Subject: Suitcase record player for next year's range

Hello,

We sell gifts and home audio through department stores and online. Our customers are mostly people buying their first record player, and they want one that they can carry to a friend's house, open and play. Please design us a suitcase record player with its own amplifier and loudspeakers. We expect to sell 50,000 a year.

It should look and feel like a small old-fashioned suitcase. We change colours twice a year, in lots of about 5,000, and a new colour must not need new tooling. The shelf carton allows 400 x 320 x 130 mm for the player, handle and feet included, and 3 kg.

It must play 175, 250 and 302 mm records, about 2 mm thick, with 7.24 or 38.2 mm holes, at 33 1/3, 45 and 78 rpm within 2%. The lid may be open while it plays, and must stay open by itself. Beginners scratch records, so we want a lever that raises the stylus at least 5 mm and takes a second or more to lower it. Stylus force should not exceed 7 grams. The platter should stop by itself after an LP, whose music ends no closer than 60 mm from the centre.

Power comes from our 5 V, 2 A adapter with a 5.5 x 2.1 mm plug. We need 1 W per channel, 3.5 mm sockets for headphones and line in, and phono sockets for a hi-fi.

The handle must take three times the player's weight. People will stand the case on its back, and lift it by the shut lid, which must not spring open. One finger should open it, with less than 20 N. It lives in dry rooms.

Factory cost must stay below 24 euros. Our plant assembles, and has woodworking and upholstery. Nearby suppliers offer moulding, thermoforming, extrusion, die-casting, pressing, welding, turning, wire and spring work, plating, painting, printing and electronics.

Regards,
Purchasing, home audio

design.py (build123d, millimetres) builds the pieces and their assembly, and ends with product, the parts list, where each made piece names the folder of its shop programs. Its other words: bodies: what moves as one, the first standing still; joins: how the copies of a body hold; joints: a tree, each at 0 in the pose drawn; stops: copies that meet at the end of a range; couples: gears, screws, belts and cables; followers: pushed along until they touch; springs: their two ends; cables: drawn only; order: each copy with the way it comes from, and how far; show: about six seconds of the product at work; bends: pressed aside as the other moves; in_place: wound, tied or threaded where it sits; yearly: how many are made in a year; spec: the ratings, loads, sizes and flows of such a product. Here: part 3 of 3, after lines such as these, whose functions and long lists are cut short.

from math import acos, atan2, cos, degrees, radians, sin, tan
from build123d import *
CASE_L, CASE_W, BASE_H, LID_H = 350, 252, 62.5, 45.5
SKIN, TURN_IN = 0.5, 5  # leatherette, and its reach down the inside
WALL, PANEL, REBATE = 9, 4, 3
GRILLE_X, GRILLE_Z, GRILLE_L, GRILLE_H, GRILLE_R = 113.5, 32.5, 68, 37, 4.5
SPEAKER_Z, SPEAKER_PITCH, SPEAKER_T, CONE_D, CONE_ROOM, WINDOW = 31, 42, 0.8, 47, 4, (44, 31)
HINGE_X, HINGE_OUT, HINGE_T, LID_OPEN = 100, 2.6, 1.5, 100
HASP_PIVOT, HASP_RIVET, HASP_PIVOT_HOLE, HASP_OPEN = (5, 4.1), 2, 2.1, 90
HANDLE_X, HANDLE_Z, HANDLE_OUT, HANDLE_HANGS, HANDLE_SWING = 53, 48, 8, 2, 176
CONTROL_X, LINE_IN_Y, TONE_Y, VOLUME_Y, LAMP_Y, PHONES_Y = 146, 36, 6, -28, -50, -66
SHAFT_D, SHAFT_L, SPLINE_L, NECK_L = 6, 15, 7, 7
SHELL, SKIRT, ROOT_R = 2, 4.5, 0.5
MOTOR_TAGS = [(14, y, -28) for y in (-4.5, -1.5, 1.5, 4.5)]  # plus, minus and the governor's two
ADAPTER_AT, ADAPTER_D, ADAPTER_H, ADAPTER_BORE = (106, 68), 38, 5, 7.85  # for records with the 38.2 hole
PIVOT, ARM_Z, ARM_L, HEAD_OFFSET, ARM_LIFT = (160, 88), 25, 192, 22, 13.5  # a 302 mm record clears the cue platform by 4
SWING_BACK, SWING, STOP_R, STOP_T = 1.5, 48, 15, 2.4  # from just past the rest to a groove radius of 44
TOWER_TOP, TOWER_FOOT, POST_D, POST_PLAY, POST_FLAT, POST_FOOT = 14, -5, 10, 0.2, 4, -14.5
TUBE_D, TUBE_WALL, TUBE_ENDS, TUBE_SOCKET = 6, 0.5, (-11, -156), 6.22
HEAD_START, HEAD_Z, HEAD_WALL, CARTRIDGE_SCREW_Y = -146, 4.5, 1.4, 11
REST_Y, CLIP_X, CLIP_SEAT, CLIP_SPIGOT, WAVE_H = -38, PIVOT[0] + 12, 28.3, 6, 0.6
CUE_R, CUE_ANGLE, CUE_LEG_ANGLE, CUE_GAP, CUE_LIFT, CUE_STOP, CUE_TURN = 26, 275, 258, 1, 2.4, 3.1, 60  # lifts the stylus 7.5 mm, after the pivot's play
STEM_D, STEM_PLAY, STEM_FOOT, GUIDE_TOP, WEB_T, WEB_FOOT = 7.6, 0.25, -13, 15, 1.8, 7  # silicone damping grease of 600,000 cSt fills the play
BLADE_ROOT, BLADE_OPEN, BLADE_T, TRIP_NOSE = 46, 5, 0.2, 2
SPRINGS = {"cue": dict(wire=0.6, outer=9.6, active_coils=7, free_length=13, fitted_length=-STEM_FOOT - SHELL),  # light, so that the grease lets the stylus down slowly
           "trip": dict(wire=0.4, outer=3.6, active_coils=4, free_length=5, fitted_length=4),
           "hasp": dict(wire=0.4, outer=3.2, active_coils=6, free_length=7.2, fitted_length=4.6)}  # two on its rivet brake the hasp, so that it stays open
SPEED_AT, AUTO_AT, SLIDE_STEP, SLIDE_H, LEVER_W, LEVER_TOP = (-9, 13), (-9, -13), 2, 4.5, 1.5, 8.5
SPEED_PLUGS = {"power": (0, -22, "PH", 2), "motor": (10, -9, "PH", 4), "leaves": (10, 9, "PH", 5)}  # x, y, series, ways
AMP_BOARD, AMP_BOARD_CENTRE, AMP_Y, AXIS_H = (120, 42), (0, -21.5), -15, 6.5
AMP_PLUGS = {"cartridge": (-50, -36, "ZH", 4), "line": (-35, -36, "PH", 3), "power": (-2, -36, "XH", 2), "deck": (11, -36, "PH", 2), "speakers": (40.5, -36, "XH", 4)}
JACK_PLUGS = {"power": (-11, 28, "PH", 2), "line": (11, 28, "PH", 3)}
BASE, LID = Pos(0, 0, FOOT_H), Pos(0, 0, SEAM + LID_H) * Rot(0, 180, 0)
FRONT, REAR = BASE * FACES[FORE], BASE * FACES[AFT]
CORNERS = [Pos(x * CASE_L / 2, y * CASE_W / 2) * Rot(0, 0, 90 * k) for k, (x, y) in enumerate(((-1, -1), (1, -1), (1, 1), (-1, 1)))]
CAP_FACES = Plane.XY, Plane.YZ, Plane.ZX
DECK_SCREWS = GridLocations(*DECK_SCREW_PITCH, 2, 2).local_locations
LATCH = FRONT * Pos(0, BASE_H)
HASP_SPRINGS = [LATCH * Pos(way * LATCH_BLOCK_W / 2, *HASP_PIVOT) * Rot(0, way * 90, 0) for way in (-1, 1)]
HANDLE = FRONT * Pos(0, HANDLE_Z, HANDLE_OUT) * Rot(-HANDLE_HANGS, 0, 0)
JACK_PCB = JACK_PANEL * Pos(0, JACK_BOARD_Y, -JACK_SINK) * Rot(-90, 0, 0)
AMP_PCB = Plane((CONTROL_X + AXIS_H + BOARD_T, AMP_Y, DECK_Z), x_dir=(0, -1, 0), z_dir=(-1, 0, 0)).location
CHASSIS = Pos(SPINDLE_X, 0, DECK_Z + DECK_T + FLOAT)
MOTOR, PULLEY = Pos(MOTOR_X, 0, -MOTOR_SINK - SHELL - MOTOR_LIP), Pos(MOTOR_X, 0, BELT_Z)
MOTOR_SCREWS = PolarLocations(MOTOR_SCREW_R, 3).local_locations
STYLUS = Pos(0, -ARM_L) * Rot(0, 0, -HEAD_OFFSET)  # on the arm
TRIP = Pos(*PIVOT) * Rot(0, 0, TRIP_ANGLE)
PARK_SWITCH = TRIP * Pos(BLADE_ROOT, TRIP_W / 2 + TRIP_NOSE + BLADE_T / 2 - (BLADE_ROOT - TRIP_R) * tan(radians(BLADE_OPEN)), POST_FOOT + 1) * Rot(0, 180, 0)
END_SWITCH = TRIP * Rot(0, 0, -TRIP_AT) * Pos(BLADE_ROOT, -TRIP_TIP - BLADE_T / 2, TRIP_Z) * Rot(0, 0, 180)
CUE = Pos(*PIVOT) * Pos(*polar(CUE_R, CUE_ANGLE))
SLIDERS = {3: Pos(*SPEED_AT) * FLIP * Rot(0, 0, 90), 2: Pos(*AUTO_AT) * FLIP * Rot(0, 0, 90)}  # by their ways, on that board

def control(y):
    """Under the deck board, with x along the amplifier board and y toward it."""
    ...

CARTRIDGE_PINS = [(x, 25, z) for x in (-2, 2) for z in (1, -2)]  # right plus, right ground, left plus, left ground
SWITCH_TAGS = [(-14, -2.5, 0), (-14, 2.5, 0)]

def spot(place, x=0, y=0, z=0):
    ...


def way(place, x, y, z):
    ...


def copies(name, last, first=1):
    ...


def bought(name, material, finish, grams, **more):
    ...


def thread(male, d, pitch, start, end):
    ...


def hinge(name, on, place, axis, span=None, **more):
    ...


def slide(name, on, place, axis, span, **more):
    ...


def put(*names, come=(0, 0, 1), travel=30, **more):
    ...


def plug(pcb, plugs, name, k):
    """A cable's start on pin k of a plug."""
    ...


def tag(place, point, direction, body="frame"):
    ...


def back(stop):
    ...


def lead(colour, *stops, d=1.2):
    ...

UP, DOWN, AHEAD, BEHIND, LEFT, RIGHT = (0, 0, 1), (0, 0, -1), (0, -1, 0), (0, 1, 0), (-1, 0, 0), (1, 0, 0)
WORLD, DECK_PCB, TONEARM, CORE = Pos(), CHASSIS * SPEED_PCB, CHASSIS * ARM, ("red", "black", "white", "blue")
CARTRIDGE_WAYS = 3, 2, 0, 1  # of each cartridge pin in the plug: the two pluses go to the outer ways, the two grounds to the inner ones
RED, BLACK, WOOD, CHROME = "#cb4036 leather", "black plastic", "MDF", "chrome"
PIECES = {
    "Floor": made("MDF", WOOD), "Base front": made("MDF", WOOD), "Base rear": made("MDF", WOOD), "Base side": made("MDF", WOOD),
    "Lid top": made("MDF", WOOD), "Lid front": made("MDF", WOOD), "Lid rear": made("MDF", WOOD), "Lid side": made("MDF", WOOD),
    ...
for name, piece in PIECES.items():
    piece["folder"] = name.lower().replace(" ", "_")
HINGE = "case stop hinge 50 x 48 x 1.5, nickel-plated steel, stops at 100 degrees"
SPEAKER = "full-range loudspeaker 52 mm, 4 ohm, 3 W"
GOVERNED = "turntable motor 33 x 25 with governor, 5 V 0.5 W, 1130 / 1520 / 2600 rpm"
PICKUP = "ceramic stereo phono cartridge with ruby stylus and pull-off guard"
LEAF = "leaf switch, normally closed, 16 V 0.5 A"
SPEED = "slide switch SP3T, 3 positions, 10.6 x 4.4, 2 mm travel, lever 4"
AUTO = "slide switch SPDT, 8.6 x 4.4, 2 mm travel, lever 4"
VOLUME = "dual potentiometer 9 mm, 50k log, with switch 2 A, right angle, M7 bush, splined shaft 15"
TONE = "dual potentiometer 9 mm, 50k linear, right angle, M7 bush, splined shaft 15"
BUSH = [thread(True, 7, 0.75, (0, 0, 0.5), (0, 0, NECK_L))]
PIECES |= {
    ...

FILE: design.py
    "Rear foot": bought("rubber foot 15 x 10, screw hole M3, 5 kg", "rubber", "black rubber", 1.9), "Rear foot screw": {"bought": "TAPPING 2.9x9.5"},
    "Hinge base leaf": bought(HINGE, "steel", "nickel", 17), "Hinge lid leaf": bought(HINGE, "steel", "nickel", 17),
    "Loudspeaker frame": bought(SPEAKER, "zinc steel", "zinc steel", 104), "Loudspeaker cone": bought(SPEAKER, "paper", "black paper", 1.4, flexible=True),
    "DC socket": bought("DC barrel socket 5.5 x 2.1 for boards, 5 V 2.5 A", "pbt", BLACK, 1.6),

    "Phono sockets": bought("pair of phono sockets for boards, 8.3 mm", "pbt", "nickel", 6, threads=[thread(False, 2.9, -1.305, (0, 0, AXIS_H), (0, 8, AXIS_H))]),
    "Volume potentiometer": bought(VOLUME, "zinc", "zinc steel", 6, threads=BUSH), "Volume shaft": bought(VOLUME, "aluminium", "aluminium", 1.3),
    "Tone potentiometer": bought(TONE, "zinc", "zinc steel", 5, threads=BUSH), "Tone shaft": bought(TONE, "aluminium", "aluminium", 1.3),
    "Bush nut": bought("panel nut M7 x 0.75", "brass", "nickel", 0.7, threads=[thread(False, 7, 0.75, (0, 0, 0), (0, 0, 2))]),
    "Jack socket": bought("audio jack socket 3.5 mm, stereo, switched, right angle, M6 neck", "pbt", BLACK, 2, threads=[thread(True, 6, 0.5, (0, 0, 0.5), (0, 0, NECK_L))]),
    "Socket nut": bought("panel nut M6 x 0.5", "brass", "nickel", 0.4, threads=[thread(False, 6, 0.5, (0, 0, 0), (0, 0, 2))]),
    "Power LED": bought("red LED 3 mm, 2 V 5 mA, formed legs", "epoxy", "red plastic", 0.1),
    "Suspension mount": bought("anti-vibration rubber grommet, 10 mm hole, 4 mm panel", "rubber", "black rubber", 1.1),
    "Motor grommet": bought("rubber grommet, 5.5 mm hole, 2 mm panel", "rubber", "black rubber", 0.15),
    "Motor": bought(GOVERNED, "steel", "zinc steel", 55, threads=[thread(False, 2.5, 0.45, spot(p), spot(p, z=-4)) for p in MOTOR_SCREWS]),
    "Motor shaft": bought(GOVERNED, "steel", "steel", 0.5),
    "Motor screw": bought("shoulder screw M2.5, shoulder 3.5 x 4.4, with locking patch", "steel", "zinc steel", 0.7, threads=[thread(True, 2.5, 0.45, (0, 0, 0), (0, 0, -3))]),
    "Belt": bought("flat turntable belt 400 x 4 x 0.5, endless", "rubber", "black rubber", 1),
    "Cartridge": bought(PICKUP, "ABS", BLACK, 1.7, threads=[thread(False, 2.2, -0.99, (0, CARTRIDGE_SCREW_Y, HEAD_Z - HEAD_WALL), (0, CARTRIDGE_SCREW_Y, HEAD_Z - HEAD_WALL - 6))]),
    "Stylus": bought(PICKUP, "ABS", "red plastic", 0.25),
    "Leaf switch": bought(LEAF, "pbt", BLACK, 0.6), "Switch blade": bought(LEAF, "phosphor bronze", "bronze", 0.14),
    "Speed switch": bought(SPEED, "zinc steel", "zinc steel", 0.46), "Speed lever": bought(SPEED, "pom", BLACK, 0.04),
    "Auto-stop switch": bought(AUTO, "zinc steel", "zinc steel", 0.4), "Auto-stop lever": bought(AUTO, "pom", BLACK, 0.04)}

BASE_WALLS, LID_WALLS = ["Base front-1", "Base rear-1", *copies("Base side", 2)], ["Lid front-1", "Lid rear-1", *copies("Lid side", 2)]
OPEN = {"hasp": 40, "lid": LID_OPEN}
PLAY = OPEN | {"clip": 90, "cue": CUE_TURN}


def cap_steps(lid):
    """Each cap goes on along its diagonal, and is pinned to its three faces."""
    half, steps = LID if lid else BASE, []
    for k, corner in enumerate(CORNERS):
        pins = f"Short pin-{k + 1 + 4 * lid}", f"Pin-{k + 1 + 8 * lid}", f"Pin-{k + 5 + 8 * lid}"
        steps.append(put(f"Corner cap-{k + 1 + 4 * lid}", come=way(half * corner, -1, -1, -1), travel=45))
        steps += [put(pin, come=way(half * corner, *-face.z_dir), travel=12) for pin, face in zip(pins, CAP_FACES)]
    return steps


product = {
    "name": "suitcase record player",
    "yearly": 50000,
    "pieces": PIECES,
    "bodies": {
        "frame": [],  # the turntable gives a little on its rubber mounts, and the motor on its grommets
        "lid": ["Lid top-1", *LID_WALLS, "Lid covering-1", "Lid lining-1", *copies("Corner cap", 8, 5), *copies("Pin", 18, 9), *copies("Short pin", 8, 5),
                "Latch plate-1", "Hasp rivet-1", *copies("Hinge lid leaf", 2), *copies("Hinge screw", 12, 7), *copies("Rear foot", 4, 3), *copies("Rear foot screw", 4, 3)],
        "hasp": ["Hasp-1", "Catch wire-1", *copies("Hasp spring", 2)], "handle": ["Bail-1", "Grip-1"],
        # only friction on the pads takes the record round
        "motor": ["Motor shaft-1", "Pulley-1", "Pulley screw-1"], "platter": ["Platter-1", "Platter bush-1", *copies("Record pad", 3), "Record-1"], "adapter": ["Record adapter-1"],
        "swing": ["Arm post-1", "Trip lever-1", "Set screw-1", "Trip screw-1", "Trip spring-1"],
        "lift": ["Pivot housing-1", "Cross pin-1", "Counterweight-1", "Arm tube-1", "Headshell-1", "Cartridge-1", "Stylus-1", "Cartridge screw-1"],
        "clip": ["Arm clip-1"], "cue": ["Cue lever-1"], "platform": ["Cue platform-1", "Washer-12", "Screw-6"],
        "park blade": ["Switch blade-1"], "end blade": ["Switch blade-2"], "speed": ["Speed lever-1", "Slider-1"], "auto-stop": ["Auto-stop lever-1", "Slider-2"],
        "volume": ["Volume shaft-1", "Knob-1"], "tone": ["Tone shaft-1", "Knob-2"]},
    "joins": [
        *[[a, b, "glue"] for panel, walls in (("Floor-1", BASE_WALLS), ("Lid top-1", LID_WALLS)) for a, b in
          [(panel, w) for w in walls] + [(long_wall, side) for long_wall in walls[:2] for side in walls[2:]]],
        *[[f"Corner block-{k + 1}", wall_name, "glue"] for k, p in enumerate(DECK_SCREWS)
          for wall_name in ("Floor-1", BASE_WALLS[p.position.Y > 0], BASE_WALLS[2 + (p.position.X < 0)])],
        *[["Base covering-1", w, "glue"] for w in ("Floor-1", *BASE_WALLS)], *[["Lid covering-1", w, "glue"] for w in ("Lid top-1", *LID_WALLS)],
        *[["Lid lining-1", w, "glue"] for w in ("Lid top-1", *LID_WALLS)],
        *[[f"Grille cloth-{k}", "Base front-1", "glue"] for k in (1, 2)], *[[f"Grille-{k}", "Base covering-1", "glue"] for k in (1, 2)],
        ["Grip-1", "Bail-1", "overmould"],
        *[join for pad in copies("Record pad", 3) for join in ([pad, "Platter-1", "glue"], ["Record-1", pad, "rests"])],
        ["Platter-1", "Platter bush-1", "overmould"],  # its oil is a synthetic one that ABS bears
        ["Cross pin-1", "Pivot housing-1", "press"], ["Counterweight-1", "Pivot housing-1", "glue"],
        ["Arm tube-1", "Pivot housing-1", "glue"], ["Arm tube-1", "Headshell-1", "glue"],
        ["Knob-1", "Volume shaft-1", "press"], ["Knob-2", "Tone shaft-1", "press"],  # the split shafts spring into the knobs
        *[[part, "Amplifier board-1", "solder"] for part in ("Volume potentiometer-1", "Tone potentiometer-1", "Jack socket-1", "Jack socket-2", "Power LED-1")],
        *[[part, "Speed board-1", "solder"] for part in ("Speed switch-1", "Auto-stop switch-1")],
        *[[part, "Jack board-1", "solder"] for part in ("DC socket-1", "Phono sockets-1")]],
    "joints": [
        hinge("lid", "frame", REAR * Pos(HINGE_X, BASE_H, HINGE_OUT), LEFT, [0, LID_OPEN], after={"hasp": 40}, holds_by="hand"),  # shut, the hasp holds it; open, it leans on its stops
        hinge("hasp", "lid", LATCH * Pos(0, *HASP_PIVOT), LEFT, [0, HASP_OPEN], holds_by=["Catch wire-1", "Keeper-1"]),
        hinge("handle", "frame", HANDLE * Pos(HANDLE_X, 0), LEFT, [0, HANDLE_SWING], holds_by="hand"),
        hinge("motor", "frame", CHASSIS * MOTOR, DOWN),
        hinge("platter", "frame", CHASSIS, DOWN),
        slide("adapter", "frame", CHASSIS * Pos(*ADAPTER_AT), UP, [0, 10], loose=True, after=OPEN),  # a pull frees it from its taper
        hinge("swing", "frame", CHASSIS * Pos(*PIVOT), DOWN, [-SWING_BACK, SWING], after=PLAY),
        hinge("lift", "swing", TONEARM, LEFT, [0, ARM_LIFT], after=OPEN | {"clip": 90}),  # off its rest it can sink 2 degrees more, to the lowered platform
        hinge("clip", "frame", CHASSIS * Pos(CLIP_X, REST_Y, CLIP_SEAT), UP, after=OPEN, holds_by=["Wave washer-1", "Arm clip-1"]),
        hinge("cue", "frame", CHASSIS * CUE, DOWN, [0, CUE_TURN], after=OPEN | {"clip": 90}, holds_by=["Cue platform-1", "Cue lever-1"]),
        slide("platform", "frame", CHASSIS * CUE, UP, [0, CUE_STOP], after=OPEN | {"clip": 90}),
        # both blades are leaf springs that bend
        hinge("park blade", "frame", CHASSIS * PARK_SWITCH, DOWN, [-BLADE_OPEN, 2.5]),
        hinge("end blade", "frame", CHASSIS * END_SWITCH, UP, [0, 7]),
        slide("speed", "frame", DECK_PCB * SLIDERS[3], way(DECK_PCB * SLIDERS[3], 1, 0, 0), [0, 2 * SLIDE_STEP]),
        slide("auto-stop", "frame", DECK_PCB * SLIDERS[2], way(DECK_PCB * SLIDERS[2], 1, 0, 0), [0, SLIDE_STEP]),
        hinge("volume", "frame", control(VOLUME_Y), DOWN, [0, 300]),
        hinge("tone", "frame", control(TONE_Y), DOWN, [-150, 150])],
    "stops": [
        {"joint": "lid", "at": 0, "between": ["Lid covering-1", "Base covering-1"]},
        {"joint": "lid", "at": LID_OPEN, "between": ["Hinge lid leaf-1", "Hinge base leaf-1"]},
        *[{"joint": "swing", "at": end, "between": ["Trip lever-1", "Chassis-1"]} for end in (-SWING_BACK, SWING)],
        *[{"joint": "cue", "at": end, "between": ["Cue lever-1", "Chassis-1"]} for end in (0, CUE_TURN)],
        {"joint": "lift", "at": 0, "between": ["Arm tube-1", "Chassis-1"]},
        {"joint": "lift", "at": ARM_LIFT, "between": ["Pivot housing-1", "Arm post-1"]},
        {"joint": "platform", "at": CUE_STOP, "between": ["Washer-12", "Chassis-1"]}],
    "couples": [{"follows": "platter", "drive": "motor", "between": ["Platter-1", "Pulley-1"], "belt": "Belt-1"}],
    "followers": [
        {"joint": "platform", "between": ["Cue platform-1", "Cue lever-1"], "toward": -1},
        {"joint": "lift", "between": ["Arm tube-1", "Cue platform-1"], "toward": -1},
        {"joint": "park blade", "between": ["Switch blade-1", "Trip lever-1"], "toward": -1},
        {"joint": "end blade", "between": ["Switch blade-2", "Trip screw-1"], "toward": -1}],
    "bends": [["Catch wire-1", "Keeper-1"]],
    "springs": [{"copy": "Cue spring-1", "from": ["platform", spot(CHASSIS * CUE, z=STEM_FOOT)], "to": ["frame", spot(CHASSIS * CUE, z=-SHELL)]},
                *[{"copy": f"Hasp spring-{k}", "from": ["lid", spot(at)], "to": ["hasp", spot(at, z=SPRINGS["hasp"]["fitted_length"])]} for k, at in enumerate(HASP_SPRINGS, 1)]],
    "cables": [
        *[lead(CORE[k], plug(DECK_PCB, SPEED_PLUGS, "motor", k), tag(CHASSIS, (138, 3 * k - 4.5, -49), LEFT), tag(CHASSIS * MOTOR, MOTOR_TAGS[k], UP)) for k in range(4)],
        *[lead(CORE[k], plug(DECK_PCB, SPEED_PLUGS, "leaves", 4 - k), tag(CHASSIS, (130, 18 + 2 * k, -24), LEFT), tag(CHASSIS * PARK_SWITCH, SWITCH_TAGS[k], RIGHT)) for k in range(2)],
        *[lead(CORE[k + 2], plug(DECK_PCB, SPEED_PLUGS, "leaves", 1 - k), tag(CHASSIS, (120, 45, -27 - 2 * k), (-1, 1, 0)), tag(CHASSIS, (86 - 2 * k, 68, -18), BEHIND),
               tag(CHASSIS * END_SWITCH, SWITCH_TAGS[k], RIGHT)) for k in range(2)],
        *[lead(CORE[k], plug(AMP_PCB, AMP_PLUGS, "deck", k), back(plug(DECK_PCB, SPEED_PLUGS, "power", k))) for k in range(2)],
        *[lead(CORE[k], plug(AMP_PCB, AMP_PLUGS, "power", k), tag(WORLD, (80 - 2 * k, 20, 18), (-1, 1, 0)), tag(WORLD, (25 - 2 * k, 80, 44), (-1, 1, 0.6)),
               back(plug(JACK_PCB, JACK_PLUGS, "power", k))) for k in range(2)],
        *[lead(CORE[k], plug(AMP_PCB, AMP_PLUGS, "line", k), tag(WORLD, (80 + 2 * k, 50, 26), (-1, 0.5, 0)), tag(WORLD, (2 * k, 72, 46), (-1, 1, 0.3)),
               back(plug(JACK_PCB, JACK_PLUGS, "line", k))) for k in range(3)],
        *[lead(CORE[k], plug(AMP_PCB, AMP_PLUGS, "speakers", pins[k]), tag(WORLD, (x / 3 + 85, -62 - 2 * k, 52), LEFT),
               tag(FRONT * Pos(x, SPEAKER_Z, -SKIN - WALL), (6 * k - 3, 24.5, -16.3), UP)) for pins, x in (((2, 3), -GRILLE_X), ((1, 0), GRILLE_X)) for k in range(2)],
        # the cartridge's four leads are two screened pairs
        *[lead(CORE[k], tag(TONEARM * STYLUS, CARTRIDGE_PINS[k], BEHIND, "lift"), *[tag(TONEARM, (u, y, v), BEHIND, "lift") for y in (TUBE_ENDS[1] - 1, TUBE_ENDS[0] + 2)],
               *[tag(CHASSIS * Pos(*PIVOT), (u, v - 0.5, z), DOWN, "swing") for z in (TOWER_TOP + 2, POST_FOOT - 3)], back(plug(AMP_PCB, AMP_PLUGS, "cartridge", CARTRIDGE_WAYS[k])), d=0.6)
          for k, (u, v) in enumerate((u, v) for u in (-0.4, 0.4) for v in (0.4, -0.4))]],
    "order": [
        put("Floor-1"), put("Base side-1", come=RIGHT), put("Base side-2", come=LEFT), put("Base front-1", come=AHEAD), put("Base rear-1", come=BEHIND),
        put(copies("Corner block", 4), travel=70), put(copies("Grille cloth", 2), come=AHEAD), put(copies("Grille", 2), come=AHEAD),
        {"put": ["Base covering-1"], "in_place": "wound"}, *cap_steps(False),  # both coverings are cut flat, glued, wrapped round and turned in
        put("Keeper-1", come=AHEAD), put(copies("Keeper screw", 2), come=AHEAD),
        # the grip is moulded on the bail, as the platter is on its bush
        {"group": "handle", "steps": [put("Bail-1"), put("Grip-1", come=DOWN), put(copies("Handle plate", 2), come=BEHIND), put(copies("Handle rivet", 2), come=RIGHT, travel=8)]},
        put("@handle", come=AHEAD), put(copies("Handle screw", 4), come=AHEAD), put(copies("Washer", 4), come=BEHIND), put(copies("Nut", 4), come=BEHIND),
        *[put(f"Loudspeaker frame-{k}", f"Loudspeaker cone-{k}", come=BEHIND, travel=40) for k in (1, 2)], put(copies("Short screw", 8), come=BEHIND, travel=40),
        put(copies("Foot", 4), come=DOWN), put(copies("Foot screw", 4), come=DOWN), put(copies("Washer", 8, 5)), put(copies("Nut", 8, 5)),
        put(copies("Rear foot", 2), come=BEHIND), put(copies("Rear foot screw", 2), come=BEHIND),
        {"group": "sockets", "steps": [put("Jack board-1"), put("DC socket-1", "Phono sockets-1"), put("Jack panel-1", come=BEHIND), put("Screw-1", come=BEHIND)]},
        put("@sockets", come=BEHIND, travel=45), put(copies("Long screw", 2), come=BEHIND),

        {"group": "turntable", "steps": [
            put("Chassis-1"), put("Spindle-1"), put("Spindle washer-1", come=DOWN), put("Spindle nut-1", come=DOWN),
            {"group": "drive", "steps": [put("Motor-1", "Motor shaft-1"), put("Pulley-1"), put("Pulley screw-1", come=AHEAD, travel=4)]},
            put(copies("Motor grommet", 3)), put("@drive", come=DOWN), put(copies("Motor screw", 3)),
            put("Cue lever-1"), put("Cue platform-1", travel=45), put("Cue spring-1", come=DOWN), put("Washer-12", come=DOWN), put("Screw-6", come=DOWN),
            put("Arm post-1", travel=45),
            {"group": "trip", "steps": [put("Trip lever-1"), put("Trip spring-1", come=way(TRIP, 0, 1, 0)), put("Trip screw-1", come=way(TRIP, 0, 1, 0))]},
            put("@trip", come=DOWN), put("Set screw-1", come=way(TRIP, 0, 1, 0), travel=8),
            *[put(f"Leaf switch-{k}", f"Switch blade-{k}", come=DOWN) for k in (1, 2)], put(copies("Long screw", 4, 3), come=DOWN),
            {"group": "selector", "steps": [put("Speed board-1"), put("Speed switch-1", "Speed lever-1"), put("Auto-stop switch-1", "Auto-stop lever-1"), put(copies("Slider", 2))]},
            put("@selector", come=DOWN), put(copies("Board screw", 3), come=DOWN),
            {"group": "arm", "steps": [put("Pivot housing-1"), put("Counterweight-1", come=DOWN), put("Arm tube-1", come=AHEAD), put("Headshell-1", come=AHEAD)]},
            put("@arm"), put("Cross pin-1", come=RIGHT), put("Arm clip-1"), put("Wave washer-1"), put("Washer-13"), put("Screw-5"),
            {"group": "platter", "steps": [put("Platter bush-1"), put("Platter-1")]},
            put("Thrust washer-1", travel=45), put("@platter", travel=45), {"put": ["Belt-1"], "in_place": "wound"},  # the belt goes down on the drum, its loop held out under the rim and dropped over the pulley
            put("Belt cover-1"), put("Cover screw-1"),
            put(copies("Record pad", 3)), {"put": ["Platter clip-1"], "path": [[-9, 0, 0], [0, 0, 20]]},
            put("Record adapter-1"), put("Cartridge-1", "Stylus-1", come=DOWN), put("Cartridge screw-1")]},
        {"group": "amplifier", "steps": [put("Amplifier board-1"), put("Volume potentiometer-1", "Volume shaft-1", come=LEFT),
                                         put("Tone potentiometer-1", "Tone shaft-1", come=LEFT), put(copies("Jack socket", 2), "Power LED-1", come=LEFT)]},
        {"group": "deck", "steps": [
            put("Deck board-1"), put(copies("Suspension mount", 3)), put("@turntable", travel=45), put(copies("Washer", 11, 9), come=DOWN), put(copies("Screw", 4, 2), come=DOWN),
            put("@amplifier", come=DOWN), put(copies("Bush nut", 2), copies("Socket nut", 2)), put(copies("Knob", 2))]},
        put("@deck", travel=70), put(copies("Deck screw", 4)), put("Record-1"),
        {"group": "lid", "steps": [
            put("Lid top-1"), put("Lid side-1", come=LEFT), put("Lid side-2", come=RIGHT), put("Lid front-1", come=AHEAD), put("Lid rear-1", come=BEHIND),
            put("Lid lining-1", come=DOWN, travel=50), {"put": ["Lid covering-1"], "in_place": "wound"}, *cap_steps(True),
            put(copies("Rear foot", 4, 3), come=BEHIND), put(copies("Rear foot screw", 4, 3), come=BEHIND)]},
        put("@lid", travel=60), *[put(f"Hinge base leaf-{k}", f"Hinge lid leaf-{k}", come=BEHIND) for k in (1, 2)], put(copies("Hinge screw", 12), come=BEHIND),
        {"group": "latch", "steps": [put("Hasp-1"), put("Catch wire-1", come=RIGHT, travel=35), put(copies("Hasp spring", 2), come=BEHIND),
                                     put("Latch plate-1", come=BEHIND), put("Hasp rivet-1", come=RIGHT)]},
        # the latch is hooked on the keeper of the shut case, with a 0.4 feeler between the blocks, then drilled through and nailed where it lies
        put("@latch", come=AHEAD), put("Pin-17", "Pin-18", come=AHEAD)],
    "show": [
        {"move": {"hasp": 40}, "seconds": 0.5}, {"move": {"lid": LID_OPEN}, "seconds": 1.2}, {"move": {"clip": 90, "volume": 150, "speed": SLIDE_STEP}, "light": True, "seconds": 0.5},
        {"move": {"cue": CUE_TURN}, "seconds": 0.4}, {"move": {"swing": 35, "motor": 3000}, "seconds": 0.7},
        {"move": {"cue": 0, "motor": 8500}, "seconds": 0.6, "steady": True}, {"move": {"swing": 44, "motor": 30400}, "seconds": 2.4, "steady": True}],
    "spec": {"size": [353, 280, 115], "grams": 2460, "volts": 5, "watts": 8,
             "loads": [{"on": "Grip-1", "newtons": 100, "way": AHEAD}]}}
